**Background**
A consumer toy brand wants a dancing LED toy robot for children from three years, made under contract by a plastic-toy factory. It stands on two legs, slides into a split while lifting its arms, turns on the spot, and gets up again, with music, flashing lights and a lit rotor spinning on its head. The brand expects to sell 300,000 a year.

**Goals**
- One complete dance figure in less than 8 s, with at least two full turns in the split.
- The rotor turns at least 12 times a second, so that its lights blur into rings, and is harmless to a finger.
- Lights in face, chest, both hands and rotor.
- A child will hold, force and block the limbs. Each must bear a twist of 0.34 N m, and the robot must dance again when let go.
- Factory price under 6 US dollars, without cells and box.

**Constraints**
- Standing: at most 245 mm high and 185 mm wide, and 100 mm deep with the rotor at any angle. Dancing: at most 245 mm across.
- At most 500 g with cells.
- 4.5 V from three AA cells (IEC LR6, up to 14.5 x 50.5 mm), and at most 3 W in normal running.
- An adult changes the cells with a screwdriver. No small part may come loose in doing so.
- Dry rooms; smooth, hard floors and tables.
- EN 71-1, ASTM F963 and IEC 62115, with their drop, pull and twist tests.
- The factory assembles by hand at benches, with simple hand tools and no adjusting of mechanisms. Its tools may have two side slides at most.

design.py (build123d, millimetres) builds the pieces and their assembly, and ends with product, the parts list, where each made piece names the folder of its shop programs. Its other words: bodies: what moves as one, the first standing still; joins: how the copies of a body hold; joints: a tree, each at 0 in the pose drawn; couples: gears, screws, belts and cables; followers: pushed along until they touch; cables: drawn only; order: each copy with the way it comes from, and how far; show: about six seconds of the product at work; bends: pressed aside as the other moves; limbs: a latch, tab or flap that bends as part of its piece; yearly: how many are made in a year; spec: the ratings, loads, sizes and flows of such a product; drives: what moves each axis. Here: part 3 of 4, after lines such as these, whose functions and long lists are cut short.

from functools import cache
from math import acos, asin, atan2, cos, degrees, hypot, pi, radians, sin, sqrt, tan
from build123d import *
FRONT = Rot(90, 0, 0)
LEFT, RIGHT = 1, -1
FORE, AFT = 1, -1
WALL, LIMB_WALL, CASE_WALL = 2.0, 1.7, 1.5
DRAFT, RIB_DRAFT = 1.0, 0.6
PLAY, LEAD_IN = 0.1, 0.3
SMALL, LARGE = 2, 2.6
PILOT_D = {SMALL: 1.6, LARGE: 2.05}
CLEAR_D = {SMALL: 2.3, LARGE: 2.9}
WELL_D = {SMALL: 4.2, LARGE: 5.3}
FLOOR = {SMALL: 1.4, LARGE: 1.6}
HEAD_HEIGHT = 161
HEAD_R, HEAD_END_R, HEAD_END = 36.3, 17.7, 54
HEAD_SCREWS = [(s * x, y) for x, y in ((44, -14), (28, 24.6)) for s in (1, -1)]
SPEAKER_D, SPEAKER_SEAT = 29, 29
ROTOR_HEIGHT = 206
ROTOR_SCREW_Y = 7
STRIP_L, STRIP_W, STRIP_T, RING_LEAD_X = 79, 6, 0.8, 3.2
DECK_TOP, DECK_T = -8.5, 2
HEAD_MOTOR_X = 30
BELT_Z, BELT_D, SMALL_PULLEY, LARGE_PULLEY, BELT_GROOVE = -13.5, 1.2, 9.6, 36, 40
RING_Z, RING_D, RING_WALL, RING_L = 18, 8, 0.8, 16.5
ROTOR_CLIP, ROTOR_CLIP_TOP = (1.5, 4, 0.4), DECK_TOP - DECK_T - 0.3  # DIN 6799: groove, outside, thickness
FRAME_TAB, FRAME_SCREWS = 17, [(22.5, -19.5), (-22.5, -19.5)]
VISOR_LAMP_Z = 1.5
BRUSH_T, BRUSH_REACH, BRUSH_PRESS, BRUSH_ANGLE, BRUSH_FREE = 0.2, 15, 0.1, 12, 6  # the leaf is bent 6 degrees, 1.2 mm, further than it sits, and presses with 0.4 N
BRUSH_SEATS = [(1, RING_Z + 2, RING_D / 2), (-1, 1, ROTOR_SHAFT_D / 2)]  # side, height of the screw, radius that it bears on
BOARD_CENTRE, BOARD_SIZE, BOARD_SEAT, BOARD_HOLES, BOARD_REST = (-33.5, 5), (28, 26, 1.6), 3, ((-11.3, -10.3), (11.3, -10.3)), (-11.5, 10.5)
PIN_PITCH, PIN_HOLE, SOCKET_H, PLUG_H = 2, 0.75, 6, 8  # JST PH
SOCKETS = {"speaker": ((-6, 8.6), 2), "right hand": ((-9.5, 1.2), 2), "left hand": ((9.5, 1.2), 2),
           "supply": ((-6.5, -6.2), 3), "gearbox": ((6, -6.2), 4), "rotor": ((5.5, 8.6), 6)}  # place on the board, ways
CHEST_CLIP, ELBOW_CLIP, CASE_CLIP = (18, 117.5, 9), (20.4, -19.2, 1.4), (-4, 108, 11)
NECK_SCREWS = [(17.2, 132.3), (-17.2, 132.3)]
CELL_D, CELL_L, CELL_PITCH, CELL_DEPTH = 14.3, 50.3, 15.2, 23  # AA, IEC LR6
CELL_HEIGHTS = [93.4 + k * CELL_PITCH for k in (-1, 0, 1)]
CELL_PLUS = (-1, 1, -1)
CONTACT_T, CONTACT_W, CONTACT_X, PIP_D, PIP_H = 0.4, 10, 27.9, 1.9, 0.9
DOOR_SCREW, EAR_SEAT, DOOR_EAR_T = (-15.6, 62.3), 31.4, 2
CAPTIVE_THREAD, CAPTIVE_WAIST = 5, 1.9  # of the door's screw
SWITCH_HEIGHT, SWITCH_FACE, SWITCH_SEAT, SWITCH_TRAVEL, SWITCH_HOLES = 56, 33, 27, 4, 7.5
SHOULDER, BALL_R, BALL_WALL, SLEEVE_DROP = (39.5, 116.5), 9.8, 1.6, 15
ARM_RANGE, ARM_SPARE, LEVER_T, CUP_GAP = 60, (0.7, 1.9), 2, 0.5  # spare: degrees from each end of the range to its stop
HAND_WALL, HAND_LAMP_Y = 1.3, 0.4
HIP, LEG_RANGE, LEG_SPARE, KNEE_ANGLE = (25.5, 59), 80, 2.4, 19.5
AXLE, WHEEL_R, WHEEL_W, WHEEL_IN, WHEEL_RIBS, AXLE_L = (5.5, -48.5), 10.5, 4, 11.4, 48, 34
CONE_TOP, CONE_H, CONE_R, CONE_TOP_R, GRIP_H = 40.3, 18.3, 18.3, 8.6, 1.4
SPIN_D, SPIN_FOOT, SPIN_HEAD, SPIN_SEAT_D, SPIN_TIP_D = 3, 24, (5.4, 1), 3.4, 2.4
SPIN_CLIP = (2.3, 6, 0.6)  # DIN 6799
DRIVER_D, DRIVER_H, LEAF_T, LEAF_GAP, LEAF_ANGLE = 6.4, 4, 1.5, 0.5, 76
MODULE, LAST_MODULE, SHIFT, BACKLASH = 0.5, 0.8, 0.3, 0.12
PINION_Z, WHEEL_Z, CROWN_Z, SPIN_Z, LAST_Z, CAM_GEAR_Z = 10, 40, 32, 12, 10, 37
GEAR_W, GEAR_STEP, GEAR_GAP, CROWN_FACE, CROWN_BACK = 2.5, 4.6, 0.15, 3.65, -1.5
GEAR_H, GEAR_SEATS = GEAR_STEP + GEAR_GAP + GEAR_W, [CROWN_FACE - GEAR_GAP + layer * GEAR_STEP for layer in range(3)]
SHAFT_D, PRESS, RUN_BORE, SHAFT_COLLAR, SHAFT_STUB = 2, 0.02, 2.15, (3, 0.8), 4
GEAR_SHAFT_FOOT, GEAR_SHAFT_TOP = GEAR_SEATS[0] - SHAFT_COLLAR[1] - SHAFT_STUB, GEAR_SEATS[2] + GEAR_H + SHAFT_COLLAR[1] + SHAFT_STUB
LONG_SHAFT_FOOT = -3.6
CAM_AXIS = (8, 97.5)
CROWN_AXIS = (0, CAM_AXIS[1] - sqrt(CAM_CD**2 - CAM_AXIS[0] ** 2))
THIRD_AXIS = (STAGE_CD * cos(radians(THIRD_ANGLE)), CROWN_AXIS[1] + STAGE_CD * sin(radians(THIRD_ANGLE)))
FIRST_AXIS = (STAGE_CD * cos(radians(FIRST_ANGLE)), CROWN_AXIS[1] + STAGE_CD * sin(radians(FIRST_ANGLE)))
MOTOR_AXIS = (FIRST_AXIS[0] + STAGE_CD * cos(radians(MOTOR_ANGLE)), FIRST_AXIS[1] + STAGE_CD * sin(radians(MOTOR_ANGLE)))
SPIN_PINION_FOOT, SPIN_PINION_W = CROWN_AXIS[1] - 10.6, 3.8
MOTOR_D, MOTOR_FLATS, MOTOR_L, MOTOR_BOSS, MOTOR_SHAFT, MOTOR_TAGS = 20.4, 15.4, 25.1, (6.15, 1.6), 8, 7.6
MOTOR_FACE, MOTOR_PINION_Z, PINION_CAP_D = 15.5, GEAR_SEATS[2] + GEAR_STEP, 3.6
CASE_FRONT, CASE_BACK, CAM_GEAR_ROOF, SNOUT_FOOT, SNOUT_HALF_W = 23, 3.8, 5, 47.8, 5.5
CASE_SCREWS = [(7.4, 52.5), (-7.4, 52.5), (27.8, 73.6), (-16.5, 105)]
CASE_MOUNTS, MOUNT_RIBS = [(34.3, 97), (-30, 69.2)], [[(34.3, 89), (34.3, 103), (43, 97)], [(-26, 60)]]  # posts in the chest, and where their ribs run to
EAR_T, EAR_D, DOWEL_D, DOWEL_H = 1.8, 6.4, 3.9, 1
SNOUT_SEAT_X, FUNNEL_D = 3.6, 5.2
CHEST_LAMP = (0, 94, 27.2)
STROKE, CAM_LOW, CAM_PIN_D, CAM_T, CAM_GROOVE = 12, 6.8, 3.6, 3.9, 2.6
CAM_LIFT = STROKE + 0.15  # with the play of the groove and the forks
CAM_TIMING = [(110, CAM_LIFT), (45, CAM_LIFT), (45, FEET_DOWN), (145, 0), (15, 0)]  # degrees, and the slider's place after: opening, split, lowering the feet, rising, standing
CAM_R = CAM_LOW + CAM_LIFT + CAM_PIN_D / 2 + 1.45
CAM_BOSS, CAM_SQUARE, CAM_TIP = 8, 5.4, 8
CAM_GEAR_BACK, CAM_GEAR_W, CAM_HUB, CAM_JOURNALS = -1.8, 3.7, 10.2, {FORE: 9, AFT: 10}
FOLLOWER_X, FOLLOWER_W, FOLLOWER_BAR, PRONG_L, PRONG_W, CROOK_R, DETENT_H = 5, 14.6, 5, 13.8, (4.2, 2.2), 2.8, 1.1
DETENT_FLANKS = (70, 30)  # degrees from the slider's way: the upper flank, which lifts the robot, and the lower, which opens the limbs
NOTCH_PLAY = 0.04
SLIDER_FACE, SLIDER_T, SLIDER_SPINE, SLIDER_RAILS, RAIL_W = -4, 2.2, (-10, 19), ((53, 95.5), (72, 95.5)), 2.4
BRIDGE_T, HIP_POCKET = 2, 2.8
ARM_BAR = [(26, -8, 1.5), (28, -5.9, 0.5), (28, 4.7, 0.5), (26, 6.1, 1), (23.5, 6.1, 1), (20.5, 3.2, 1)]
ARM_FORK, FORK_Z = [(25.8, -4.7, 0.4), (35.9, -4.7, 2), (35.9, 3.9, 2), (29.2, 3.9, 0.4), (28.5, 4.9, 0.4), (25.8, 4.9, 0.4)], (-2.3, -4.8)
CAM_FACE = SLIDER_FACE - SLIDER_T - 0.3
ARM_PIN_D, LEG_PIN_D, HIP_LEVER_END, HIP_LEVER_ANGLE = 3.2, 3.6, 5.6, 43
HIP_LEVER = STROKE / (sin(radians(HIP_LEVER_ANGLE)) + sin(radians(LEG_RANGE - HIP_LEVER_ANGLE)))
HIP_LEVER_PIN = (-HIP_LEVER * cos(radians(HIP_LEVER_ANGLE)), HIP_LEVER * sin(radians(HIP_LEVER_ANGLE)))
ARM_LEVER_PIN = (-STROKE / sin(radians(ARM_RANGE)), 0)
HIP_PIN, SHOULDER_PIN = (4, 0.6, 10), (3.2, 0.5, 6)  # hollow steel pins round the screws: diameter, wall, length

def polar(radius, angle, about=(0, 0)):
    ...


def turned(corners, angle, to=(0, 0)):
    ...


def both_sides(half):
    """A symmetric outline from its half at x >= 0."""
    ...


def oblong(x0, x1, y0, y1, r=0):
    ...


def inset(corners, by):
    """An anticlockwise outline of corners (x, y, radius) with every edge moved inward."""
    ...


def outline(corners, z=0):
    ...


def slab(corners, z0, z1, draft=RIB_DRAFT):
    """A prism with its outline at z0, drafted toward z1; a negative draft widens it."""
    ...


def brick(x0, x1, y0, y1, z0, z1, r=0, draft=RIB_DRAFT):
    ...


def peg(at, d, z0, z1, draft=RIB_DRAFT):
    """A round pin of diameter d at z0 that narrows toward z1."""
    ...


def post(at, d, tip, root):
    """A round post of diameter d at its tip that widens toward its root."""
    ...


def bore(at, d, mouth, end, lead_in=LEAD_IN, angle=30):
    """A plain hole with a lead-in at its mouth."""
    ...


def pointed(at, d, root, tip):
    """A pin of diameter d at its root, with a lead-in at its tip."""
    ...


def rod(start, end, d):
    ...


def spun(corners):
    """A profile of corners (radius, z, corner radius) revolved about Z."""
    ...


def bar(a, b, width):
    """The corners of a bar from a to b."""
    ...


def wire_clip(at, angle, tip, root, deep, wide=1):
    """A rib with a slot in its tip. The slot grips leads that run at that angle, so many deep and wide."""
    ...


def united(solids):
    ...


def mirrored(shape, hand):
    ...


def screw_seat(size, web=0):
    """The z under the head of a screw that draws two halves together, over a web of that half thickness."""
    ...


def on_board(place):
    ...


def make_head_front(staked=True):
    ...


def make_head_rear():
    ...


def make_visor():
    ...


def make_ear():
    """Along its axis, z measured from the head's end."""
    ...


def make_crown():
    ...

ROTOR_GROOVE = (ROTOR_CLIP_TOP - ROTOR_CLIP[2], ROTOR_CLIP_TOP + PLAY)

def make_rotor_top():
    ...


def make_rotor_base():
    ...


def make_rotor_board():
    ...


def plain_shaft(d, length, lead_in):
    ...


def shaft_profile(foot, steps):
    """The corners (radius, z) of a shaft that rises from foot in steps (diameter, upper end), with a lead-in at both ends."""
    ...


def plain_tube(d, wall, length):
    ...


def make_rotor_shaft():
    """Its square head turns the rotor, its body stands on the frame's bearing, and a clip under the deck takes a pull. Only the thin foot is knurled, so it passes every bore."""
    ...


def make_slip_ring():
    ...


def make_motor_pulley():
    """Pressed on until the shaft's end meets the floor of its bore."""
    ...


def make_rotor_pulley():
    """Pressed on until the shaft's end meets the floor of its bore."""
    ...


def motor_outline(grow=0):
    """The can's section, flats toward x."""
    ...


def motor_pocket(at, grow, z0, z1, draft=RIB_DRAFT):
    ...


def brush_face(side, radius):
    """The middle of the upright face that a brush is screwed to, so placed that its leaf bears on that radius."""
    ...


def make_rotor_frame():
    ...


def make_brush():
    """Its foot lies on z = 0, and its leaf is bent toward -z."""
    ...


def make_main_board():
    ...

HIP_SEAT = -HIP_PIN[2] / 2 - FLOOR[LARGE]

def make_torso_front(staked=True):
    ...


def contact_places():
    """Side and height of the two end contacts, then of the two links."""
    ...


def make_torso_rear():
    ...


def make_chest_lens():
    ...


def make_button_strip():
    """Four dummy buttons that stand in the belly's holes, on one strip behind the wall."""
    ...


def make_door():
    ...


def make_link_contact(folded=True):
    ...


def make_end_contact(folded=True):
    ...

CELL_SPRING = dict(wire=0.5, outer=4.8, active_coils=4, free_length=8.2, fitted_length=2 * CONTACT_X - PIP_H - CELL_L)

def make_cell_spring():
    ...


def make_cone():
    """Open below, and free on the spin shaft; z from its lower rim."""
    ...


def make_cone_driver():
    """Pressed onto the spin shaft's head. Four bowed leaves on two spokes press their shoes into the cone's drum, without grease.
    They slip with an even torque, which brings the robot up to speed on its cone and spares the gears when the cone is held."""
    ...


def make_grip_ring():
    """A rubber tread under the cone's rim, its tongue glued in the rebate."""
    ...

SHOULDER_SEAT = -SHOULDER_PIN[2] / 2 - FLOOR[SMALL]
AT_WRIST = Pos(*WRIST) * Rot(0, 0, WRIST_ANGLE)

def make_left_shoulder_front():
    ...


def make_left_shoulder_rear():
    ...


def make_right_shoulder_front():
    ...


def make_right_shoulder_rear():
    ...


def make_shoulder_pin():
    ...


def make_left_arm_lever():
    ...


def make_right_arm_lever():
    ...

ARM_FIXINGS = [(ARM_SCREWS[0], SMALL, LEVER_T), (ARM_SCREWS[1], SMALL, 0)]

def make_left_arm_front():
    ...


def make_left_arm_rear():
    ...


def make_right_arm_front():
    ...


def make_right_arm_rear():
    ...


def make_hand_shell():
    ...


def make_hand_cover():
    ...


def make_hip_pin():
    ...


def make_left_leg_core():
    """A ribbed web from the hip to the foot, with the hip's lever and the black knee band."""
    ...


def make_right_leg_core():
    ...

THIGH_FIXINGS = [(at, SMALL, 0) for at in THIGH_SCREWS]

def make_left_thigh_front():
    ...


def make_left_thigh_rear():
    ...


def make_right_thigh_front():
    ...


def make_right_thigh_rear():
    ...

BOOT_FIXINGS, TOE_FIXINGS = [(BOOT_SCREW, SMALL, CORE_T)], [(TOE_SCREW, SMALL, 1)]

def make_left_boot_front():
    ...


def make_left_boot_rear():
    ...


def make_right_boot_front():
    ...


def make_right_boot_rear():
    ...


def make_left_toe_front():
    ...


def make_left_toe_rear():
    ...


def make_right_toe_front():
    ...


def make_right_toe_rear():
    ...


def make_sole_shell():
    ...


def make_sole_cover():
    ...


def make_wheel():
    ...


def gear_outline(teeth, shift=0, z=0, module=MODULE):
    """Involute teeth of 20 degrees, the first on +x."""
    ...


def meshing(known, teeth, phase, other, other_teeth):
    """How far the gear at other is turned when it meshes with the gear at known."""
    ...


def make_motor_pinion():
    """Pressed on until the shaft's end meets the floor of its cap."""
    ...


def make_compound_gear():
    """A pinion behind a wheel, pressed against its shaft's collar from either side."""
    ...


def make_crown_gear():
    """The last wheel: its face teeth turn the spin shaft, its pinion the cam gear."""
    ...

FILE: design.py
def collared(seat):
    """The steps of a gear shaft whose collar ends at the seat of its gear."""
    return [(SHAFT_D, seat - SHAFT_COLLAR[1]), (SHAFT_COLLAR[0], seat), (SHAFT_D, GEAR_SHAFT_TOP)]


def make_gear_shaft():
    """Knurled over its collar. It stands so for the third gear, and the other way up for the first."""
    with BuildPart() as part:
        add(spun(shaft_profile(GEAR_SHAFT_FOOT, collared(GEAR_SEATS[0]))))
    return part.part


def make_long_gear_shaft():
    """Knurled over its collar for the second gear; the crown gear runs free under the collar."""
    with BuildPart() as part:
        add(spun(shaft_profile(LONG_SHAFT_FOOT, collared(GEAR_SEATS[1]))))
    return part.part


def make_spin_pinion():
    with BuildPart() as part:
        extrude(gear_outline(SPIN_Z), SPIN_PINION_W)
        add(bore((0, 0), SPIN_TIP_D - PRESS, 0, SPIN_PINION_W), mode=Mode.SUBTRACT)
    return part.part


SPIN_STEPS = [(SPIN_HEAD[0], SPIN_FOOT), (SPIN_SEAT_D, SPIN_FOOT + DRIVER_H - 0.2), (SPIN_D, SPIN_PINION_FOOT), (SPIN_TIP_D, SPIN_PINION_FOOT + SPIN_PINION_W)]
SNOUT_FLOOR = SNOUT_FOOT + 1.8 * CASE_WALL
CLIP_GROOVE = (SNOUT_FLOOR, SNOUT_FLOOR + PLAY + SPIN_CLIP[2])


def make_spin_shaft():
    """A pull on the cone goes through its head and its clip into the gearbox. The driver's seat and the thin tip are knurled, so no running bore passes a knurl."""
    with BuildPart() as part:
        add(spun(shaft_profile(SPIN_FOOT - SPIN_HEAD[1], SPIN_STEPS)))
        add(spun(oblong(SPIN_CLIP[0] / 2, SPIN_D, *CLIP_GROOVE)), mode=Mode.SUBTRACT)
    return part.part


CAM_HUB_BACK = PLAY - CASE_BACK


def square(grow, root):
    """The cam's square, which tapers toward its tip."""
    return brick(-CAM_SQUARE / 2 - grow, CAM_SQUARE / 2 + grow, -CAM_SQUARE / 2 - grow, CAM_SQUARE / 2 + grow, CAM_TIP, root, 0.9, -RIB_DRAFT)

def make_cam_gear():
    """It runs in both halves of the gearbox on journals of its own, and the cam is screwed into its square socket."""
    front, shoulder, seat = CAM_GEAR_BACK + CAM_GEAR_W, CASE_FRONT - CASE_WALL - GEAR_GAP, CAM_TIP + FLOOR[LARGE]
    with BuildPart() as part:
        extrude(gear_outline(CAM_GEAR_Z, -SHIFT, CAM_GEAR_BACK, LAST_MODULE), CAM_GEAR_W)
        add(spun([(7, CAM_GEAR_BACK), (7.1, front - 1.8), (11.9, front - 1.8), (12, CAM_GEAR_BACK)]), mode=Mode.SUBTRACT)
        add([pointed((0, 0), CAM_JOURNALS[AFT], CAM_GEAR_BACK, CAM_HUB_BACK), post((0, 0), CAM_HUB, shoulder, front), pointed((0, 0), CAM_JOURNALS[FORE], shoulder, CASE_FRONT + 0.5)])
        add([square(0.01, CAM_HUB_BACK), peg((0, 0), CLEAR_D[LARGE], CAM_TIP, seat, 0), post((0, 0), WELL_D[LARGE], seat, CASE_FRONT + 1)], mode=Mode.SUBTRACT)
    return part.part


def cam_wall(offset):
    """One wall of the groove: dwells and harmonic ramps. The pin runs under the axis, and the cam turns anticlockwise."""
    edges, start, before = [], CAM_TIMING[-1][0] / 2, 0
    for span, after in CAM_TIMING:
        points, tangents, half = [], [], (after - before) / 2
        for k in range(25):
            angle = 270 - start - span * k / 24
            radius = CAM_LOW + before + half * (1 - cos(pi * k / 24))
            climb = half * sin(pi * k / 24) * 180 / span
            out, along = Vector(polar(1, angle)), Vector(polar(1, angle - 90))
            points.append(out * radius + (out * radius - along * climb).normalized() * offset)
            tangents.append(along)
        edges.append(Edge.make_spline(points, [tangents[0], tangents[-1]], scale=False) if half else Edge.make_three_point_arc(*points[::12]))
        start, before = start + span, after
    return Face(Wire(edges))


def make_cam():
    groove, back, root = CAM_PIN_D / 2 + 0.14, CAM_FACE - CAM_T, CAM_HUB_BACK - PLAY
    with BuildPart() as part:
        add(peg((0, 0), 2 * CAM_R, CAM_FACE, back, DRAFT))
        extrude(Pos(0, 0, CAM_FACE) * (cam_wall(groove) - cam_wall(-groove)), CAM_GROOVE, dir=(0, 0, -1), mode=Mode.SUBTRACT)
        add([post((0, 0), CAM_BOSS - 0.05, root, CAM_FACE), square(-0.01, root)])
        add([post((0, 0), 3, -1.2, back), peg((0, 0), PILOT_D[LARGE], CAM_TIP, 0.5)], mode=Mode.SUBTRACT)
    return part.part


HIP_SLOT = HIP[1] + HIP_LEVER_PIN[1]
HIP_BAR = turned(both_sides([(16.6, -4.4, 2), (20.7, -2.7, 0.6), (20.7, 4.5, 2.2)]), 0, (0, HIP_SLOT))
CAM_PIN = (CAM_AXIS[0], CAM_AXIS[1] - CAM_LOW)
FOLLOWER_TOP = CAM_AXIS[1] - CAM_BOSS / 2 - 0.3
DETENT_Y = FOLLOWER_TOP - FOLLOWER_BAR - PRONG_L
PRONG_ROOT = DETENT_Y + PRONG_L - CROOK_R
SLIDER_BACK = SLIDER_FACE - SLIDER_T


def detent(edge, crest_r=0):
    """The corners of a nose, or of its notch, on that edge, from below. A pull bends the prong out of its notch and a push bends it in, so the upper flank is the steep one."""
    above, below = (DETENT_H / tan(radians(flank)) for flank in DETENT_FLANKS)
    return [(edge, DETENT_Y - below, 0), (edge + DETENT_H, DETENT_Y, crest_r), (edge, DETENT_Y + above, 0)]


def make_cam_follower():
    """The overload release between cam and limbs: two prongs whose noses lie in the slider's notches. They carry the dance,
    ride out when a child forces a limb or blocks it, and click back in within the cam's next turn."""
    edge, fork = FOLLOWER_W / 2, FOLLOWER_TOP - FOLLOWER_BAR
    nose = detent(edge, 0.3)
    half = [(edge - PRONG_W[0], fork, CROOK_R), (edge - PRONG_W[1] + 0.2, nose[0][1], 0.5), *nose, (edge, FOLLOWER_TOP, 0.6)]
    with BuildPart() as part:
        add(slab(turned(both_sides(half), 0, (FOLLOWER_X, 0)), SLIDER_FACE, SLIDER_BACK + PLAY, 0))
        add(pointed(CAM_PIN, CAM_PIN_D + 0.04, SLIDER_BACK + PLAY, CAM_FACE - CAM_GROOVE + 0.2))
    return part.part


def pin_slot(x0, x1, y, pin, face, floor):
    """A level slot for a lever's pin between two of its places, with a lead-in."""
    r = pin / 2 + 0.125
    corners = oblong(x0 - r, x1 + r, y - r, y + r, r - 0.1)
    return slab(corners, face, floor, 0) + slab(corners, face - LEAD_IN, face, -45)


def make_slider():
    """In the standing position; it sinks by the stroke to open the legs and lift the arms. The follower lies in its window, where it can slip a whole stroke
    either way; a bridge behind ties the window's foot. The arms' forks step forward, close behind their levers."""
    edge, slip = FOLLOWER_W / 2, CAM_LIFT + 0.4
    arm_pins = [SHOULDER[0] + ARM_LEVER_PIN[0] * cos(radians(angle)) + spare for angle, spare in ((0, -0.3), (ARM_RANGE + 2.5, 0))]
    with BuildPart() as part:
        with BuildSketch(Plane.XY.offset(SLIDER_FACE)):
            add([outline(oblong(*SLIDER_SPINE, HIP_SLOT, SHOULDER[1])), outline(HIP_BAR), outline(turned(both_sides(ARM_BAR), 0, (0, SHOULDER[1])))])
            add(outline(oblong(FOLLOWER_X - edge - PLAY, FOLLOWER_X + edge + PLAY, HIP[1], FOLLOWER_TOP + slip, 0.6)), mode=Mode.SUBTRACT)
            with Locations((CAM_AXIS[0], CAM_AXIS[1] + slip / 2)):
                SlotCenterToCenter(slip, CAM_BOSS + 0.6, rotation=90, mode=Mode.SUBTRACT)
            add(outline(turned(both_sides(detent(edge + NOTCH_PLAY)), 0, (FOLLOWER_X, 0))), mode=Mode.SUBTRACT)
            add(outline(oblong(SLIDER_SPINE[0] - RAIL_W - 0.15, SLIDER_SPINE[0], HIP[1], DETENT_Y)), mode=Mode.SUBTRACT)  # groove for the long rail
        extrude(amount=-SLIDER_T)
        with BuildSketch(Plane.XY.offset(SLIDER_BACK)):
            add([outline(HIP_BAR), outline(oblong(*SLIDER_SPINE, HIP_SLOT, DETENT_Y))])
        extrude(amount=-BRIDGE_T)
        add([mirrored(slab(turned(ARM_FORK, 0, (0, SHOULDER[1])), *FORK_Z, 0), hand) for hand in (LEFT, RIGHT)])
        slots = [pin_slot(*arm_pins, SHOULDER[1], ARM_PIN_D, FORK_Z[0], SLIDER_BACK), pin_slot(HIP[0] - HIP_LEVER - 0.1, HIP[0], HIP_SLOT, LEG_PIN_D, SLIDER_FACE, SLIDER_FACE - HIP_POCKET)]
        add([mirrored(slot, hand) for slot in slots for hand in (LEFT, RIGHT)], mode=Mode.SUBTRACT)
    return part.part


GEAR_AXES = (FIRST_AXIS, CROWN_AXIS, THIRD_AXIS)


@cache
def case_body(depth, side):
    """Half the gearbox, that far under its skin: round chambers for the gears, the motor's pocket, and the spin shaft's snout."""
    wall, chamber = CASE_WALL - depth, MODULE * (WHEEL_Z + 2) + 0.9
    front, roof, snout, pocket = (CASE_FRONT, CAM_GEAR_ROOF, 4, MOTOR_FACE + CASE_WALL) if side == FORE else (-CASE_BACK, -CASE_BACK, -CASE_BACK, MOTOR_FACE - MOTOR_L - CASE_WALL)
    drums = [(at, chamber, front) for at in GEAR_AXES] + [(CAM_AXIS, LAST_MODULE * (CAM_GEAR_Z + 2) + 0.8, roof)]
    if side == FORE:
        drums += [(CAM_AXIS, CAM_HUB + 3, front), (MOTOR_AXIS, 8, front)]
    bridge = [slab(inset(oblong(-5, 14.6, 84, 95.6, 0.5), -wall), 0, front - depth)] if side == FORE else []
    return united([*bridge, *[peg(at, d + 2 * wall, 0, z - side * depth) for at, d, z in drums], motor_pocket(MOTOR_AXIS, 0.2 + wall, 0, pocket - side * depth),
                   brick(depth - SNOUT_HALF_W, SNOUT_HALF_W - depth, SNOUT_FOOT + 1.8 * depth, SPIN_PINION_FOOT - 1.6 * depth, 0, snout - side * depth)])


def case_ears(side):
    """Flat ears for the screws, each tied to the nearest chamber."""
    ties = [(0, CASE_SCREWS[0][1]), (0, CASE_SCREWS[1][1]), THIRD_AXIS, CAM_AXIS, CAM_AXIS, MOTOR_AXIS]
    return [ear for at, to in zip(CASE_SCREWS + CASE_MOUNTS, ties) for ear in (peg(at, EAR_D, 0, side * EAR_T), slab(bar(at, to, EAR_D - 0.8), 0, side * EAR_T))]


def spin_bearing():
    return rod((0, SNOUT_FOOT - 1, 0), (0, SPIN_PINION_FOOT + 1, 0), SPIN_D + 0.2)


def pinion_room(z):
    return brick(-3.8, 3.8, SPIN_PINION_FOOT - 0.2, SPIN_PINION_FOOT + SPIN_PINION_W + 0.4, 0, z)


def clip_room(z):
    return brick(-SPIN_CLIP[1] / 2 - 0.3, SPIN_CLIP[1] / 2 + 0.3, SNOUT_FLOOR - 0.02, CLIP_GROOVE[1] + 0.6, 0, z)


def lamp_holder():
    """A cup for the chest lamp's flange, open on one side for its leads."""
    *place, seat = CHEST_LAMP
    cup = post(place, 5.8, seat + 1, CASE_FRONT - 0.5) - peg(place, 3.85, seat, seat + 1, 0) - post(place, 3.1, CASE_FRONT, seat)
    return cup - brick(place[0] - 4, place[0], place[1] - 1.45, place[1] + 1.45, CASE_FRONT, seat + 2, 0, -RIB_DRAFT)


def make_gearbox_front():
    """Funnels catch the three shafts as it closes, and the lid's spigots set the halves true to each other."""
    mouth, inside = GEAR_SHAFT_TOP - SHAFT_STUB + 0.2, CASE_FRONT - CASE_WALL
    with BuildPart() as part:
        add([case_body(0, FORE), *case_ears(FORE), *[peg(at, EAR_D - 0.4, 0, 8.5) for at in CASE_SCREWS]])
        add([case_body(CASE_WALL, FORE), spin_bearing(), pinion_room(3.8), clip_room(4.5)], mode=Mode.SUBTRACT)
        add([boss for at in GEAR_AXES for boss in (post(at, FUNNEL_D + 1, mouth, inside + 0.5), post(at, 5, GEAR_SHAFT_TOP + 1.4, inside + 0.5))])
        add([lamp_holder(), wire_clip(CASE_CLIP[:2], 90, CASE_CLIP[2], CAM_GEAR_ROOF - 0.5, 2, 2)])
        add([bore(at, RUN_BORE, mouth, GEAR_SHAFT_TOP + PLAY, (FUNNEL_D - RUN_BORE) / 2, 45) for at in GEAR_AXES], mode=Mode.SUBTRACT)
        add([bore(CAM_AXIS, CAM_JOURNALS[FORE] + 0.2, inside, CASE_FRONT), bore(MOTOR_AXIS, PINION_CAP_D + 0.8, inside, CASE_FRONT)], mode=Mode.SUBTRACT)
        add([tool for at in CASE_SCREWS for tool in (bore(at, DOWEL_D + 0.04, 0, DOWEL_H + PLAY), peg(at, PILOT_D[SMALL], 0, 7.2))], mode=Mode.SUBTRACT)
        add([tool for at in CASE_MOUNTS for tool in (bore(at, DOWEL_D + 0.1, EAR_T, EAR_T - DOWEL_H - 0.05), peg(at, CLEAR_D[SMALL], 0, EAR_T, 0))], mode=Mode.SUBTRACT)
    return part.part


def make_gearbox_lid():
    """The slider runs on its back between two rails; the long one stands on a web beside the snout."""
    floor, mouth = CASE_WALL - CASE_BACK, GEAR_SHAFT_FOOT + SHAFT_STUB - 0.2
    rails = [brick(x + s * 0.15, x + s * RAIL_W, *run, 0, SLIDER_BACK + 0.15) for x, s, run in zip(SLIDER_SPINE, (-1, 1), SLIDER_RAILS)]
    with BuildPart() as part:
        add([case_body(0, AFT), *case_ears(AFT), *rails, brick(SLIDER_SPINE[0] - 1, 0, SLIDER_RAILS[0][0], CROWN_AXIS[1], 0, -EAR_T)])
        add([case_body(CASE_WALL, AFT), spin_bearing()], mode=Mode.SUBTRACT)
        add([post(CAM_AXIS, CAM_JOURNALS[AFT] + 2.8, CAM_GEAR_BACK - PLAY, floor - 0.5), post(CROWN_AXIS, 4.4, CROWN_BACK - PLAY, floor - 0.5)])
        add([*[post(at, 4.2, mouth, floor - 0.5) for at in (FIRST_AXIS, THIRD_AXIS)], *[pointed(at, DOWEL_D, 0, DOWEL_H) for at in CASE_SCREWS]])
        add([*[bore(at, RUN_BORE, mouth, GEAR_SHAFT_FOOT - PLAY) for at in (FIRST_AXIS, THIRD_AXIS)], bore(CROWN_AXIS, RUN_BORE, CROWN_BACK - PLAY, -CASE_BACK)], mode=Mode.SUBTRACT)
        add([bore(CAM_AXIS, CAM_JOURNALS[AFT] + 0.2, CAM_GEAR_BACK - PLAY, -CASE_BACK), *[peg(at, CLEAR_D[SMALL], DOWEL_H, -EAR_T, 0) for at in CASE_SCREWS + CASE_MOUNTS]], mode=Mode.SUBTRACT)
        tags = brick(MOTOR_AXIS[0] - 3.3, MOTOR_AXIS[0] + 3.3, MOTOR_AXIS[1] - MOTOR_TAGS - 1.4, MOTOR_AXIS[1] + MOTOR_TAGS + 1.4, -8, -13, 1, 0)
        add([pinion_room(SLIDER_BACK), clip_room(SLIDER_BACK), tags], mode=Mode.SUBTRACT)
    return part.part


# ---------------------------------------------------------------- bought parts


def make_screw(d, length):
    head, high = 0.95 * d, 0.83 * d
    with BuildPart() as part:
        add(spun([(0, -length), (0.1 * d, -length), (d / 2, 0.8 * d - length), (d / 2, 0), (head, 0), (head, 0.48 * d), (0.65 * d, high), (0, high)]))
        with BuildSketch(Plane.XY.offset(high)):
            Rectangle(d, 0.22 * d)
            Rectangle(0.22 * d, d)
        extrude(amount=-0.45 * d, mode=Mode.SUBTRACT)
    return part.part


def make_captive_screw():
    """Waisted over the door's ear and the counterbore, so that it stays in the door."""
    waist = DOOR_EAR_T + CAPTIVE_THREAD
    with BuildPart() as part:
        add([make_screw(LARGE, waist + CAPTIVE_THREAD), peg((0, 0), LARGE, -waist, -waist - CAPTIVE_THREAD + 0.8, 0)])
        add(spun(oblong(CAPTIVE_WAIST / 2, LARGE, -waist, 0)), mode=Mode.SUBTRACT)
    return part.part


def make_e_clip(groove, outside, thickness):
    with BuildPart() as part:
        add(plain_tube(outside, (outside - groove) / 2, thickness))
        add(brick(0, outside, -0.42 * groove, 0.42 * groove, 0, thickness, 0, 0), mode=Mode.SUBTRACT)
    return part.part


def plug_nose(ways, grip=0):
    """The part of a JST PH plug that enters its socket, with the rib that keys it."""
    half = ways * PIN_PITCH / 2
    return slab(inset(oblong(-half - 0.45, half + 0.45, -2.3, 1.2), -grip), 1.2, SOCKET_H, 0) + brick(1.5 - half, half - 1.5, 1.2, 1.7, 2, SOCKET_H, 0, 0)


def make_socket(ways):
    half = ways * PIN_PITCH / 2 + 0.95
    with BuildPart() as part:
        add([brick(-half, half, -2.8, 1.7, 0, SOCKET_H, 0, 0), *[peg(((k - (ways - 1) / 2) * PIN_PITCH, 0), PIN_HOLE - 0.1, 0, -3.4, 0) for k in range(ways)]])
        add(plug_nose(ways), mode=Mode.SUBTRACT)
    return part.part


def make_plug(ways):
    half = ways * PIN_PITCH / 2 + 0.9
    with BuildPart() as part:
        add([plug_nose(ways, PRESS), brick(-half, half, -2.8, 1.7, SOCKET_H, PLUG_H, 0, 0)])
    return part.part


def make_motor():
    with BuildPart() as part:
        extrude(motor_outline(), -MOTOR_L)
        add([peg((0, 0), MOTOR_BOSS[0], 0, MOTOR_BOSS[1], 0), peg((0, 0), MOTOR_BOSS[0], -MOTOR_L, -MOTOR_L - 2.1, 0)])
        add([brick(-0.9, 0.9, s * MOTOR_TAGS - 0.15, s * MOTOR_TAGS + 0.15, -MOTOR_L, -MOTOR_L - 3, 0, 0) for s in (1, -1)])
        add(peg((0, 0), SHAFT_D + 0.04, MOTOR_BOSS[1], -MOTOR_L - 1, 0), mode=Mode.SUBTRACT)
    return part.part


def make_motor_shaft():
    return peg((0, 0), SHAFT_D, -MOTOR_L - 0.9, MOTOR_SHAFT, 0)


def make_belt():
    big, small = LARGE_PULLEY / 2, SMALL_PULLEY / 2
    wrap, motor = degrees(acos((big - small) / HEAD_MOTOR_X)), (HEAD_MOTOR_X, 0)
    with BuildPart() as part:
        with BuildLine() as path:
            long_arc = ThreePointArc(polar(big, wrap), (-big, 0), polar(big, -wrap))
            short_arc = ThreePointArc(polar(small, -wrap, motor), (HEAD_MOTOR_X + small, 0), polar(small, wrap, motor))
            Line(long_arc @ 1, short_arc @ 0)
            Line(short_arc @ 1, long_arc @ 0)
        with BuildSketch(Plane(long_arc @ 0, z_dir=long_arc % 0)):
            Circle(BELT_D / 2)
        sweep(path=path.wire())
    return part.part


def make_speaker():
    r = SPEAKER_D / 2
    with BuildPart() as part:
        add(spun([(0, 1.4), (r - 1.5, 0.6), (r - 1.5, 0), (r, 0), (r, 2.6), (r - 2, 2.6), (8, 4.4), (7.5, 4.4), (7.5, 7.4, 0.6), (0, 7.4)]))
        add([brick(s * 1.5, s * 4, -12, -9, 2, 4.6, 0, 0) for s in (1, -1)])
    return part.part


def make_switch():
    with BuildPart() as part:
        add([brick(-9.6, 9.6, -2.8, 2.8, 0, 0.5, 1, 0), brick(-5.4, 5.4, -2.8, 2.8, 0, 5.2, 0, 0), *[brick(x - 0.25, x + 0.25, -0.7, 0.7, 5.2, 7.8, 0, 0) for x in (-3, 0, 3)]])
        add([peg((s * SWITCH_HOLES, 0), CLEAR_D[SMALL], 0, 0.5, 0) for s in (1, -1)], mode=Mode.SUBTRACT)
        add([brick(-4.05, 4.05, -2.05, 2.05, 0, 1, 0, 0), brick(-4.55, 4.55, -2.4, 2.4, 0.5, 3, 0, 0)], mode=Mode.SUBTRACT)
    return part.part


def make_switch_knob():
    with BuildPart() as part:
        add([brick(-2, 2, -2, 2, 1, -7.6, 0.3, 0), brick(-2.5, 2.5, -2.35, 2.35, 0.55, 2.95, 0, 0)])
    return part.part


def make_cell():
    r = CELL_D / 2
    return spun([(0, 0), (r - 0.4, 0), (r, 0.5), (r, CELL_L - 1.7), (r - 0.4, CELL_L - 1.2), (2.55, CELL_L - 1.2), (2.55, CELL_L), (0, CELL_L)])


def make_lamp(d, height):
    with BuildPart() as part:
        add(spun([(0, 0), (d / 2 + 0.4, 0), (d / 2 + 0.4, 1), (d / 2, 1), (d / 2, height, d / 2 - 0.15), (0, height)]))
        add(brick(-1.5, 1.5, -0.25, 0.25, 0, -4, 0, 0))
    return part.part


def make_thrust_washer():
    return plain_tube(7, 1.9, 0.5)


# ---------------------------------------------------------------- places


def at(point=(0, 0), z=0):
    """A place in the front view, z toward the viewer."""
    return FRONT * Pos(point[0], point[1], z)


def pivot(point, hand):
    return at((hand * point[0], point[1]))


def on_limb(point, hand, spot, z=0):
    return pivot(point, hand) * Pos(hand * spot[0], spot[1], z)


HANDS = (LEFT, RIGHT)
HEAD, UPRIGHT, ROTOR = at((0, HEAD_HEIGHT)), Pos(0, 0, HEAD_HEIGHT), Pos(0, 0, ROTOR_HEIGHT)
OVER, SWAPPED = Rot(180, 0, 0), {LEFT: Rot(0, 0, 0), RIGHT: Rot(0, 180, 0)}
HEAD_MOTOR = UPRIGHT * Pos(HEAD_MOTOR_X, 0, DECK_TOP) * OVER
BRUSH_PLACES = [UPRIGHT * Pos(*brush_face(side, radius), z) * Rot(0, 0, 90 - 90 * side) * FRONT for side, z, radius in BRUSH_SEATS]
SOCKET_PLACES = {name: HEAD * Pos(*on_board(place), BOARD_SEAT) * OVER for name, (place, _) in SOCKETS.items()}
TWO_WAY = [name for name, (_, ways) in SOCKETS.items() if ways == 2]
WRISTS = {hand: pivot(SHOULDER, hand) * SWAPPED[hand] * AT_WRIST for hand in HANDS}

CROWN_PHASE = meshing(CAM_AXIS, CAM_GEAR_Z, 0, CROWN_AXIS, LAST_Z)
SPIN_PHASE = 180 / SPIN_Z - 90 + (CROWN_PHASE - 270) * CROWN_Z / SPIN_Z
THIRD_PHASE = meshing(CROWN_AXIS, WHEEL_Z, CROWN_PHASE, THIRD_AXIS, PINION_Z)
SECOND_PHASE = meshing(THIRD_AXIS, WHEEL_Z, THIRD_PHASE, CROWN_AXIS, PINION_Z)
FIRST_PHASE = meshing(CROWN_AXIS, WHEEL_Z, SECOND_PHASE, FIRST_AXIS, PINION_Z)
MOTOR_PHASE = meshing(FIRST_AXIS, WHEEL_Z, FIRST_PHASE, MOTOR_AXIS, PINION_Z)
TRAIN = [(FIRST_AXIS, GEAR_SEATS[2], FIRST_PHASE), (CROWN_AXIS, GEAR_SEATS[1], SECOND_PHASE), (THIRD_AXIS, GEAR_SEATS[0], THIRD_PHASE)]
CAM = at(CAM_AXIS)


def in_bay(x, height):
    """A place on a cell's axis, z pointing from that end toward the middle of the bay and y toward the door."""
    return Location(Plane((x, CELL_DEPTH, height), x_dir=(0, 0, 1 if x > 0 else -1), z_dir=(-x, 0, 0)))


if __name__ == "__main__":
    hand_shell, hand_cover = make_hand_shell(), make_hand_cover()
    sole_shell, sole_cover, socket, plug = make_sole_shell(), make_sole_cover(), make_socket(2), make_plug(2)
    ear, wheel, brush, compound_gear = make_ear(), make_wheel(), make_brush(), make_compound_gear()
    hip_pin, shoulder_pin, link_contact, end_contact, cell_spring = make_hip_pin(), make_shoulder_pin(), make_link_contact(), make_end_contact(), make_cell_spring()
    cell, hand_lamp = make_cell(), make_lamp(3, 5.16)
    axle, gear_shaft = plain_shaft(SHAFT_D, AXLE_L, 0.2), make_gear_shaft()
    screw, short_screw, mount_screw, shoulder_screw = (make_screw(SMALL, length) for length in (6, 5, 8, 12))
    shell_screw, hip_screw = (make_screw(LARGE, length) for length in (8, 18))
    assembly = Compound(children=[
        FRONT * make_torso_front(),  # Torso front-1
        FRONT * make_torso_rear(),  # Torso rear-1
        FRONT * make_chest_lens(),  # Chest lens-1
        FRONT * make_button_strip(),  # Button strip-1
        FRONT * make_door(),  # Battery door-1
        HEAD * make_head_front(),  # Head front-1
        HEAD * make_head_rear(),  # Head rear-1
        HEAD * make_visor(),  # Visor-1
        *[UPRIGHT * Pos(s * HEAD_END, 0, 0) * Rot(0, s * 90, 0) * ear for s in HANDS],  # Ear cap
        UPRIGHT * make_crown(),  # Crown plate-1
        HEAD * Pos(0, 0, -SPEAKER_SEAT) * Rot(0, 0, -90) * make_speaker(),  # Speaker-1
        HEAD * Pos(0, VISOR_LAMP_Z, FRAME_TAB - 1) * make_lamp(5, 8.6),  # Visor lamp-1
        ROTOR * make_rotor_top(),  # Rotor top-1
        ROTOR * make_rotor_base(),  # Rotor base-1
        ROTOR * Pos(0, 0, -STRIP_T) * make_rotor_board(),  # Rotor board-1
        UPRIGHT * make_rotor_shaft(),  # Rotor shaft-1
        UPRIGHT * Pos(0, 0, ROTOR_GROOVE[0]) * Rot(0, 0, 180) * make_e_clip(*ROTOR_CLIP),  # Rotor clip-1
        UPRIGHT * Pos(0, 0, RING_Z) * make_slip_ring(),  # Slip ring-1
        UPRIGHT * make_rotor_frame(),  # Rotor frame-1
        *[place * brush for place in BRUSH_PLACES],  # Brush
        UPRIGHT * Pos(0, 0, BELT_Z) * make_rotor_pulley(),  # Rotor pulley-1
        UPRIGHT * Pos(HEAD_MOTOR_X, 0, BELT_Z) * make_motor_pulley(),  # Motor pulley-1
        UPRIGHT * Pos(0, 0, BELT_Z) * make_belt(),  # Belt-1
        HEAD_MOTOR * make_motor(),  # Head motor-1
        HEAD_MOTOR * make_motor_shaft(),  # Head motor shaft-1
        at(MOTOR_AXIS, MOTOR_FACE) * make_motor(),  # Motor-1
        at(MOTOR_AXIS, MOTOR_FACE) * make_motor_shaft(),  # Motor shaft-1
        FRONT * make_gearbox_front(),  # Gearbox front-1
        FRONT * make_gearbox_lid(),  # Gearbox lid-1
        at(CHEST_LAMP[:2], CHEST_LAMP[2]) * Rot(0, 0, 90) * make_lamp(3, 5.16),  # Chest lamp-1
        at(MOTOR_AXIS, MOTOR_PINION_Z) * Rot(0, 0, MOTOR_PHASE) * make_motor_pinion(),  # Motor pinion-1
        *[at(axis, seat) * Rot(0, 0, phase) * compound_gear for axis, seat, phase in TRAIN],  # Compound gear
        *[place * gear_shaft for place in (at(FIRST_AXIS, GEAR_SHAFT_FOOT + GEAR_SHAFT_TOP) * OVER, at(THIRD_AXIS))],  # Gear shaft
        at(CROWN_AXIS) * make_long_gear_shaft(),  # Long gear shaft-1
        at(CROWN_AXIS) * Rot(0, 0, CROWN_PHASE) * make_crown_gear(),  # Crown gear-1
        CAM * make_cam_gear(),  # Cam gear-1
        CAM * make_cam(),  # Cam-1
        FRONT * make_cam_follower(),  # Cam follower-1
        FRONT * make_slider(),  # Slider-1
        Pos(0, 0, SPIN_PINION_FOOT) * Rot(0, 0, SPIN_PHASE) * make_spin_pinion(),  # Spin pinion-1
        make_spin_shaft(),  # Spin shaft-1
        Pos(0, 0, CLIP_GROOVE[1] - SPIN_CLIP[2]) * make_e_clip(*SPIN_CLIP),  # Spin clip-1
        Pos(0, 0, SPIN_FOOT) * make_cone_driver(),  # Cone driver-1
        Pos(0, 0, CONE_TOP) * make_thrust_washer(),  # Thrust washer-1
        Pos(0, 0, CONE_TOP - CONE_H) * make_cone(),  # Cone-1
        Pos(0, 0, CONE_TOP - CONE_H) * make_grip_ring(),  # Grip ring-1
        HEAD * Pos(*BOARD_CENTRE, BOARD_SEAT) * make_main_board(),  # Main board-1
        *[SOCKET_PLACES[name] * socket for name in TWO_WAY],  # Two-way socket
        *[SOCKET_PLACES[name] * plug for name in TWO_WAY],  # Two-way plug
        SOCKET_PLACES["supply"] * make_socket(3),  # Three-way socket-1
        SOCKET_PLACES["supply"] * make_plug(3),  # Three-way plug-1
        SOCKET_PLACES["gearbox"] * make_socket(4),  # Four-way socket-1
        SOCKET_PLACES["gearbox"] * make_plug(4),  # Four-way plug-1
        SOCKET_PLACES["rotor"] * make_socket(6),  # Six-way socket-1
        SOCKET_PLACES["rotor"] * make_plug(6),  # Six-way plug-1
        at((0, SWITCH_HEIGHT), -SWITCH_SEAT) * make_switch(),  # Switch-1
        at((SWITCH_TRAVEL / 2, SWITCH_HEIGHT), -SWITCH_SEAT) * make_switch_knob(),  # Switch knob-1
        *[in_bay(-plus * CONTACT_X, z) * Pos(0, 0, CELL_SPRING["fitted_length"]) * cell for plus, z in zip(CELL_PLUS, CELL_HEIGHTS)],  # Cell
        *[in_bay(-plus * CONTACT_X, z) * cell_spring for plus, z in zip(CELL_PLUS, CELL_HEIGHTS)],  # Cell spring
        *[in_bay(s * (CONTACT_X + CONTACT_T), z) * link_contact for s, z in contact_places()[2:]],  # Link contact
        *[in_bay(s * (CONTACT_X + CONTACT_T), z) * end_contact for s, z in contact_places()[:2]],  # End contact
        pivot(SHOULDER, LEFT) * make_left_shoulder_front(),  # Left shoulder front-1
        pivot(SHOULDER, LEFT) * make_left_shoulder_rear(),  # Left shoulder rear-1
        pivot(SHOULDER, RIGHT) * make_right_shoulder_front(),  # Right shoulder front-1
        pivot(SHOULDER, RIGHT) * make_right_shoulder_rear(),  # Right shoulder rear-1
        *[on_limb(SHOULDER, s, (0, 0), -SHOULDER_PIN[2] / 2) * shoulder_pin for s in HANDS],  # Shoulder pin
        pivot(SHOULDER, LEFT) * make_left_arm_lever(),  # Left arm lever-1
        pivot(SHOULDER, LEFT) * make_left_arm_front(),  # Left arm front-1
        pivot(SHOULDER, LEFT) * make_left_arm_rear(),  # Left arm rear-1
        pivot(SHOULDER, RIGHT) * make_right_arm_lever(),  # Right arm lever-1
        pivot(SHOULDER, RIGHT) * make_right_arm_front(),  # Right arm front-1
        pivot(SHOULDER, RIGHT) * make_right_arm_rear(),  # Right arm rear-1
        *[WRISTS[s] * hand_shell for s in HANDS],  # Hand shell
        *[WRISTS[s] * hand_cover for s in HANDS],  # Hand cover
        *[WRISTS[s] * Pos(0, HAND_LAMP_Y, 0) * Rot(90, 0, 0) * hand_lamp for s in HANDS],  # Hand lamp
        *[on_limb(HIP, s, (0, 0), -HIP_PIN[2] / 2) * hip_pin for s in HANDS],  # Hip pin
        pivot(HIP, LEFT) * make_left_leg_core(),  # Left leg core-1
        pivot(HIP, LEFT) * make_left_thigh_front(),  # Left thigh front-1
        pivot(HIP, LEFT) * make_left_thigh_rear(),  # Left thigh rear-1

        pivot(HIP, LEFT) * make_left_boot_front(),  # Left boot front-1
        pivot(HIP, LEFT) * make_left_boot_rear(),  # Left boot rear-1
        pivot(HIP, LEFT) * make_left_toe_front(),  # Left toe front-1
        pivot(HIP, LEFT) * make_left_toe_rear(),  # Left toe rear-1
        pivot(HIP, RIGHT) * make_right_leg_core(),  # Right leg core-1
        pivot(HIP, RIGHT) * make_right_thigh_front(),  # Right thigh front-1
        pivot(HIP, RIGHT) * make_right_thigh_rear(),  # Right thigh rear-1
        pivot(HIP, RIGHT) * make_right_boot_front(),  # Right boot front-1
        pivot(HIP, RIGHT) * make_right_boot_rear(),  # Right boot rear-1
        pivot(HIP, RIGHT) * make_right_toe_front(),  # Right toe front-1
        pivot(HIP, RIGHT) * make_right_toe_rear(),  # Right toe rear-1
        *[pivot(HIP, s) * SWAPPED[s] * sole_shell for s in HANDS],  # Sole shell
        *[pivot(HIP, s) * SWAPPED[s] * sole_cover for s in HANDS],  # Sole cover
        *[on_limb(HIP, s, AXLE, -AXLE_L / 2) * axle for s in HANDS],  # Axle
        *[on_limb(HIP, s, AXLE, side * (WHEEL_IN + WHEEL_W / 2)) * wheel for s in HANDS for side in (FORE, AFT)],  # Wheel
        *[on_limb(SHOULDER, s, spot, screw_seat(size, web)) * OVER * screw for s in HANDS for spot, size, web in ARM_FIXINGS],  # Arm screw
        *[on_limb(HIP, s, spot, screw_seat(size, web)) * OVER * screw for s in HANDS for spot, size, web in THIGH_FIXINGS + BOOT_FIXINGS + TOE_FIXINGS],  # Leg screw
        *[on_limb(SHOULDER, s, (0, 0), SHOULDER_SEAT) * OVER * shoulder_screw for s in HANDS],  # Shoulder screw
        *[on_limb(HIP, s, (0, 0), HIP_SEAT) * OVER * hip_screw for s in HANDS],  # Hip screw
        *[at(spot, -FLOOR[SMALL]) * OVER * screw for spot in NECK_SCREWS],  # Neck screw
        *[HEAD * Pos(*spot, screw_seat(LARGE)) * OVER * shell_screw for spot in HEAD_SCREWS],  # Head screw
        *[HEAD * Pos(*spot, FRAME_TAB) * OVER * screw for spot in FRAME_SCREWS],  # Frame screw
        *[place * Pos(0, 0, BRUSH_T) * short_screw for place in BRUSH_PLACES],  # Brush screw
        *[ROTOR * Pos(0, s * ROTOR_SCREW_Y, screw_seat(SMALL)) * OVER * screw for s in (1, -1)],  # Rotor screw
        *[at(spot, -EAR_T) * OVER * mount_screw for spot in CASE_SCREWS],  # Gearbox screw
        *[at(spot, -EAR_T) * OVER * mount_screw for spot in CASE_MOUNTS],  # Mount screw
        CAM * Pos(0, 0, CAM_TIP + FLOOR[LARGE]) * shell_screw,  # Cam screw-1
        *[HEAD * Pos(*on_board(hole), BOARD_SEAT) * OVER * screw for hole in BOARD_HOLES],  # Board screw
        *[at((s * SWITCH_HOLES, SWITCH_HEIGHT), 0.5 - SWITCH_SEAT) * short_screw for s in (1, -1)],  # Switch screw
        at(DOOR_SCREW, -EAR_SEAT - DOOR_EAR_T) * OVER * make_captive_screw(),  # Door screw-1
    ])


# ---------------------------------------------------------------- product

WHITE, BLACK, BLUE, NATURAL = "#f4f3f8 plastic", "#101012 plastic", "#1428d8 clear", "#ece8dc plastic"
SIDES = ("Left", "Right")


def made(material, finish, *names, **more):
    return {name: {"folder": name.lower().replace(" ", "_"), "material": material, "finish": finish, **more} for name in names}


def halves(*names):
    return [f"{side} {name} {half}" for side in SIDES for name in names for half in ("front", "rear")]


def connector(name, ways):
    parts = (("socket", f"B{ways}B-PH-K"), ("plug", f"PHR-{ways}"))
    return {f"{name} {part}": {"bought": f"JST {number} {part}, pitch 2, 2 A", "finish": NATURAL, "material": "PA6", "grams": round(0.08 * ways, 2)} for part, number in parts}


def tapping(size, *names):
    return {f"{name} screw": {"bought": f"TAPPING {size}"} for name in names}


MOTOR = "brushed DC motor, size 130, 4.5 V 10000 rpm 0.25 A, knurled shaft 2 x 8"
SLOW_MOTOR = "brushed DC motor, size 130, 4.5 V 5000 rpm, 0.5 A and 3.6 mN m stalled, knurled shaft 2 x 8"
SWITCH = "panel slide switch, one pole, holes 15 apart, travel 4, 6 V 2 A"
pieces = {
    **made("ABS", WHITE, "Torso front", "Head front", set=True),
    **made("ABS", WHITE, "Torso rear", "Battery door", "Head rear", *halves("arm", "thigh", "boot"), "Sole shell", "Sole cover", "Cone"),
    **made("ABS", BLACK, "Ear cap", "Button strip", *halves("shoulder", "toe"), "Left leg core", "Right leg core", "Wheel"),
    **made("PC", BLUE, "Visor", "Chest lens", "Hand shell", "Hand cover", "Rotor top", "Rotor base"),
    **made("acetal (POM)", NATURAL, "Motor pinion", "Compound gear", "Crown gear", "Spin pinion", "Cam gear", "Cam follower",
           "Left arm lever", "Right arm lever", "Motor pulley", "Rotor pulley"),
    **made("acetal (POM)", NATURAL, "Cone driver", flexible=True),
    **made("PBT-GF30", NATURAL, "Slider"),
    **made("acetal (POM)", BLACK, "Crown plate"),
    **made("PA6", NATURAL, "Rotor frame", "Gearbox front", "Gearbox lid", "Cam"),
    **made("rubber NBR", "black rubber", "Grip ring"),
    **made("cold-heading steel C10C", "nickel steel", "Spin shaft", "Rotor shaft", "Gear shaft", "Long gear shaft"),
    **made("stainless steel 304", "stainless steel", "Hip pin", "Shoulder pin"),
    **made("spring steel", "nickel steel", "Cell spring"),
    **made("brass C260", "nickel", "Link contact", "End contact", set=True),
    **made("brass C260", "brass", "Slip ring"),
    **made("phosphor bronze", "bronze", "Brush", flexible=True),
    **made("FR4", "white", "Main board", "Rotor board"),
    "Motor": {"bought": MOTOR, "finish": "zinc steel", "material": "steel", "grams": 22},
    "Motor shaft": {"bought": MOTOR, "finish": "steel", "material": "steel", "grams": 0.8},
    "Head motor": {"bought": SLOW_MOTOR, "finish": "zinc steel", "material": "steel", "grams": 22},
    "Head motor shaft": {"bought": SLOW_MOTOR, "finish": "steel", "material": "steel", "grams": 0.8},
    **connector("Two-way", 2), **connector("Three-way", 3), **connector("Four-way", 4), **connector("Six-way", 6),
    "Switch": {"bought": SWITCH, "finish": "blackened steel", "material": "steel", "grams": 1},
    "Switch knob": {"bought": SWITCH, "finish": "#d8261c plastic", "material": "PA6", "grams": 0.2},
    "Speaker": {"bought": "speaker 29 mm, 8 ohm 0.25 W", "finish": "blackened steel", "material": "steel", "grams": 7},
    "Belt": {"bought": "round rubber belt 1.2 x 120", "finish": "black rubber", "material": "rubber", "grams": 0.2},  # stretched by a seventh on its pulleys, where it holds 5 mN m of the motor's
    "Cell": {"bought": "CELL AA", "grams": 23},
    "Visor lamp": {"bought": "LED 5", "finish": "clear"},
    "Hand lamp": {"bought": "LED 3", "finish": "clear"},
    "Chest lamp": {"bought": "LED 3", "finish": "clear"},
    "Spin clip": {"bought": f"DIN6799 {SPIN_CLIP[0]}"},
    "Rotor clip": {"bought": f"DIN6799 {ROTOR_CLIP[0]}"},
    "Door screw": {"bought": "captive tapping screw 2.6 x 12, waisted to 1.9", "finish": "nickel steel", "material": "steel", "grams": 0.5,
                   "threads": [{"male": True, "d": LARGE, "pitch": -0.9, "from": [0, 0, -DOOR_EAR_T - CAPTIVE_THREAD], "to": [0, 0, -DOOR_EAR_T - 2 * CAPTIVE_THREAD]}]},
    "Axle": {"bought": f"ISO2338 {SHAFT_D}x{AXLE_L}"},
    "Thrust washer": {"bought": "ISO7089 M3"},
    **tapping("2x6", "Arm", "Leg", "Neck", "Frame", "Board", "Rotor"),
    **tapping("2x5", "Brush", "Switch"), **tapping("2x8", "Gearbox", "Mount"), **tapping("2x12", "Shoulder"), **tapping("2.6x8", "Head", "Cam"), **tapping("2.6x18", "Hip"),
}

FORWARD, BACK, UP, DOWN = [0, -1, 0], [0, 1, 0], [0, 0, 1], [0, 0, -1]
LIMBS = [(LEFT, "Left", "left", 1), (RIGHT, "Right", "right", 2)]


def world(x, y, z=0):
    """A point or direction of the front view in the product's frame."""
    return [round(x, 3), round(-z, 3), round(y, 3)]


def copies(name, first, last=None):
    return [f"{name}-{k}" for k in range(first, (last or first) + 1)]


def hinge(name, point, axis=FORWARD, on="torso", **more):
    return {"name": name, "type": "hinge", "on": on, "moves": name, "at": world(*point), "axis": axis, **more}


def gears(follows, drive, ratio, *between):
    return {"follows": follows, "drive": drive, "ratio": ratio, "between": list(between)}


def put(names, way=None, travel=50, **more):
    return {"put": [names] if isinstance(names, str) else names, **({"from": way, "travel": travel} if way else {}), **more}


def group(name, *steps):
    return {"group": name, "steps": list(steps)}


bodies = {
    "torso": ["Torso front-1"],
    "cam": ["Cam-1", "Cam gear-1", "Cam screw-1"],
    "slider": ["Slider-1"],
    "follower": ["Cam follower-1"],
    "crown gear": ["Crown gear-1"],
    "third gear": ["Compound gear-3", "Gear shaft-2"],
    "second gear": ["Compound gear-2", "Long gear shaft-1"],
    "first gear": ["Compound gear-1", "Gear shaft-1"],
    "main motor": ["Motor shaft-1", "Motor pinion-1"],
    "cone": ["Cone-1", "Cone driver-1", "Grip ring-1", "Spin shaft-1", "Spin clip-1", "Spin pinion-1", "Thrust washer-1"],
    "rotor": ["Rotor top-1", "Rotor base-1", "Rotor board-1", "Rotor shaft-1", "Rotor clip-1", "Slip ring-1", "Rotor pulley-1", *copies("Rotor screw", 1, 2)],
    "head motor": ["Head motor shaft-1", "Motor pulley-1"],
    "switch": ["Switch knob-1"],
}
joints = [
    hinge("cam", CAM_AXIS), hinge("crown gear", CROWN_AXIS), hinge("third gear", THIRD_AXIS), hinge("second gear", CROWN_AXIS), hinge("first gear", FIRST_AXIS), hinge("main motor", MOTOR_AXIS),
    hinge("cone", (0, CONE_TOP), UP), hinge("rotor", (0, HEAD_HEIGHT + HEAD_R), UP), hinge("head motor", (HEAD_MOTOR_X, HEAD_HEIGHT), UP),
    {"name": "slider", "type": "slide", "on": "torso", "moves": "slider", "at": world(*CAM_PIN, SLIDER_FACE), "axis": DOWN, "range": [0, CAM_LIFT]},
    {"name": "release", "type": "slide", "on": "slider", "moves": "follower", "at": world(FOLLOWER_X, DETENT_Y, SLIDER_FACE - 1), "axis": UP, "range": [0, CAM_LIFT], "holds_by": ["Cam follower-1", "Slider-1"]},
    {"name": "switch", "type": "slide", "on": "torso", "moves": "switch", "at": world(SWITCH_TRAVEL / 2, SWITCH_HEIGHT, -SWITCH_SEAT), "axis": [-1, 0, 0], "range": [0, SWITCH_TRAVEL]},
]
sockets, plugs = ([*copies(f"Two-way {part}", 1, 3), *[f"{ways}-way {part}-1" for ways in ("Three", "Four", "Six")]] for part in ("socket", "plug"))
joins = [
    ["Motor pinion-1", "Motor shaft-1", "press"], ["Compound gear-1", "Gear shaft-1", "press"], ["Compound gear-2", "Long gear shaft-1", "press"], ["Compound gear-3", "Gear shaft-2", "press"],
    ["Spin pinion-1", "Spin shaft-1", "press"], ["Cone driver-1", "Spin shaft-1", "press"], ["Cone driver-1", "Cone-1", "clamp"], ["Grip ring-1", "Cone-1", "glue"],
    ["Motor pulley-1", "Head motor shaft-1", "press"], ["Rotor pulley-1", "Rotor shaft-1", "press"], ["Chest lamp-1", "Gearbox front-1", "glue"],
    *[[socket, "Main board-1", "solder"] for socket in sockets], *[[plug, socket, "press"] for plug, socket in zip(plugs, sockets)],
    ["Rotor board-1", "Rotor shaft-1", "solder"], ["Slip ring-1", "Rotor base-1", "glue"], ["Visor lamp-1", "Rotor frame-1", "glue"], ["Speaker-1", "Head rear-1", "glue"],
    ["Head front-1", "Visor-1", "stake"], ["Torso front-1", "Chest lens-1", "stake"], ["Torso front-1", "Button strip-1", "stake"], ["Battery door-1", "Torso rear-1", "snap"],
    ["Cell spring-1", "Link contact-1", "solder"], ["Cell spring-2", "Link contact-2", "solder"], ["Cell spring-3", "End contact-2", "solder"],
    *[[f"{kind} contact-{k}", "Torso rear-1", "stake"] for kind in ("Link", "End") for k in (1, 2)],
    *[[f"Hand shell-{k}", f"Hand cover-{k}", "glue"] for k in (1, 2)],
]
prongs = [{"name": f"{side} prong", "of": "Cam follower-1", "at": world(FOLLOWER_X + hand * (FOLLOWER_W - PRONG_W[0]) / 2, PRONG_ROOT, SLIDER_FACE - 1), "axis": world(0, 0, -hand), "range": [0, 4.7],
           "box": [[FOLLOWER_X + min(0, hand * FOLLOWER_W), DETENT_Y - 3, CAM_FACE], [FOLLOWER_X + max(0, hand * FOLLOWER_W), PRONG_ROOT, 0]]} for hand, _, side, _ in LIMBS]
followers = [{"joint": "slider", "between": ["Cam follower-1", "Cam-1"], "pushed": True}, *[{"joint": prong["name"], "between": [prong["name"], "Slider-1"], "toward": -1} for prong in prongs]]
limb_groups = []
for hand, Side, side, k in LIMBS:
    outward = [0, -hand, 0]
    arm_screws, leg_screws, wheels = copies("Arm screw", 2 * k - 1, 2 * k), copies("Leg screw", 4 * k - 3, 4 * k), copies("Wheel", 2 * k - 1, 2 * k)
    bodies[f"{side} shoulder"] = [f"{Side} arm lever-1", f"{Side} arm front-1", f"{Side} arm rear-1", f"Hand shell-{k}", f"Hand cover-{k}", f"Hand lamp-{k}", *arm_screws]
    bodies[f"{side} hip"] = [f"{Side} leg core-1", *[f"{Side} {shell} {half}-1" for shell in ("thigh", "boot", "toe") for half in ("front", "rear")], f"Sole shell-{k}", f"Sole cover-{k}", f"Axle-{k}", *leg_screws]
    for name, (x, y), lever, reach in ((f"{side} shoulder", SHOULDER, "arm lever", ARM_RANGE), (f"{side} hip", HIP, "leg core", LEG_RANGE)):
        joints.append(hinge(name, (hand * x, y), outward, range=[0, reach], holds_by=[f"{Side} {lever}-1", "Slider-1"]))
        followers.append({"joint": name, "between": [f"{Side} {lever}-1", "Slider-1"], "pushed": True})
    soles = [f"Sole shell-{k}", f"Sole cover-{k}"][::hand]
    for wheel, place, name in zip(wheels, (FORE, AFT), (f"{side} front wheel", f"{side} rear wheel")):
        bodies[name] = [wheel]
        joints.append(hinge(name, (hand * (HIP[0] + AXLE[0]), HIP[1] + AXLE[1], place * (WHEEL_IN + WHEEL_W / 2)), on=f"{side} hip"))
    limb_groups += [
        group(f"{side} hand", put(f"Hand shell-{k}"), put(f"Hand lamp-{k}", [0, hand, 0], 15), put(f"Hand cover-{k}", [0, hand, 0], 15)),
        group(f"{side} arm", put(f"{Side} arm front-1"), put(f"@{side} hand", BACK, 25), put(f"{Side} arm lever-1", BACK, 20), put(f"{Side} arm rear-1", BACK, 20), put(arm_screws, BACK, 20)),
        group(f"{side} leg", put(f"{Side} boot front-1"), put(f"{Side} toe front-1", BACK, 30), put(f"Axle-{k}", BACK, 40), put(wheels[0], BACK, 40), *[put(half, BACK, 40) for half in soles],
              put(f"{Side} leg core-1", BACK, 40), put(wheels[1], BACK, 20), put(f"{Side} toe rear-1", BACK, 30), put(f"{Side} boot rear-1", BACK, 30),
              put(f"{Side} thigh front-1", FORWARD, 30), put(f"{Side} thigh rear-1", BACK, 30), put(leg_screws, BACK, 30)),
    ]

order = [
    *limb_groups,
    group("cone", put("Spin shaft-1"), put("Cone driver-1", UP, 55), put("Cone-1", UP, 55), put("Grip ring-1", DOWN, 10), put("Thrust washer-1", UP, 40), put("Spin clip-1", [-1, 0, 0], 8), put("Spin pinion-1", UP, 10)),
    group("main motor", put(["Motor-1", "Motor shaft-1"]), put("Motor pinion-1", FORWARD, 12)),
    group("first gear", put("Gear shaft-1"), put("Compound gear-1", BACK, 25)),
    group("second gear", put("Long gear shaft-1"), put("Compound gear-2", FORWARD, 20)),
    group("third gear", put("Gear shaft-2"), put("Compound gear-3", FORWARD, 25)),
    group("slider", put("Slider-1"), put("Cam follower-1", FORWARD, 10)),
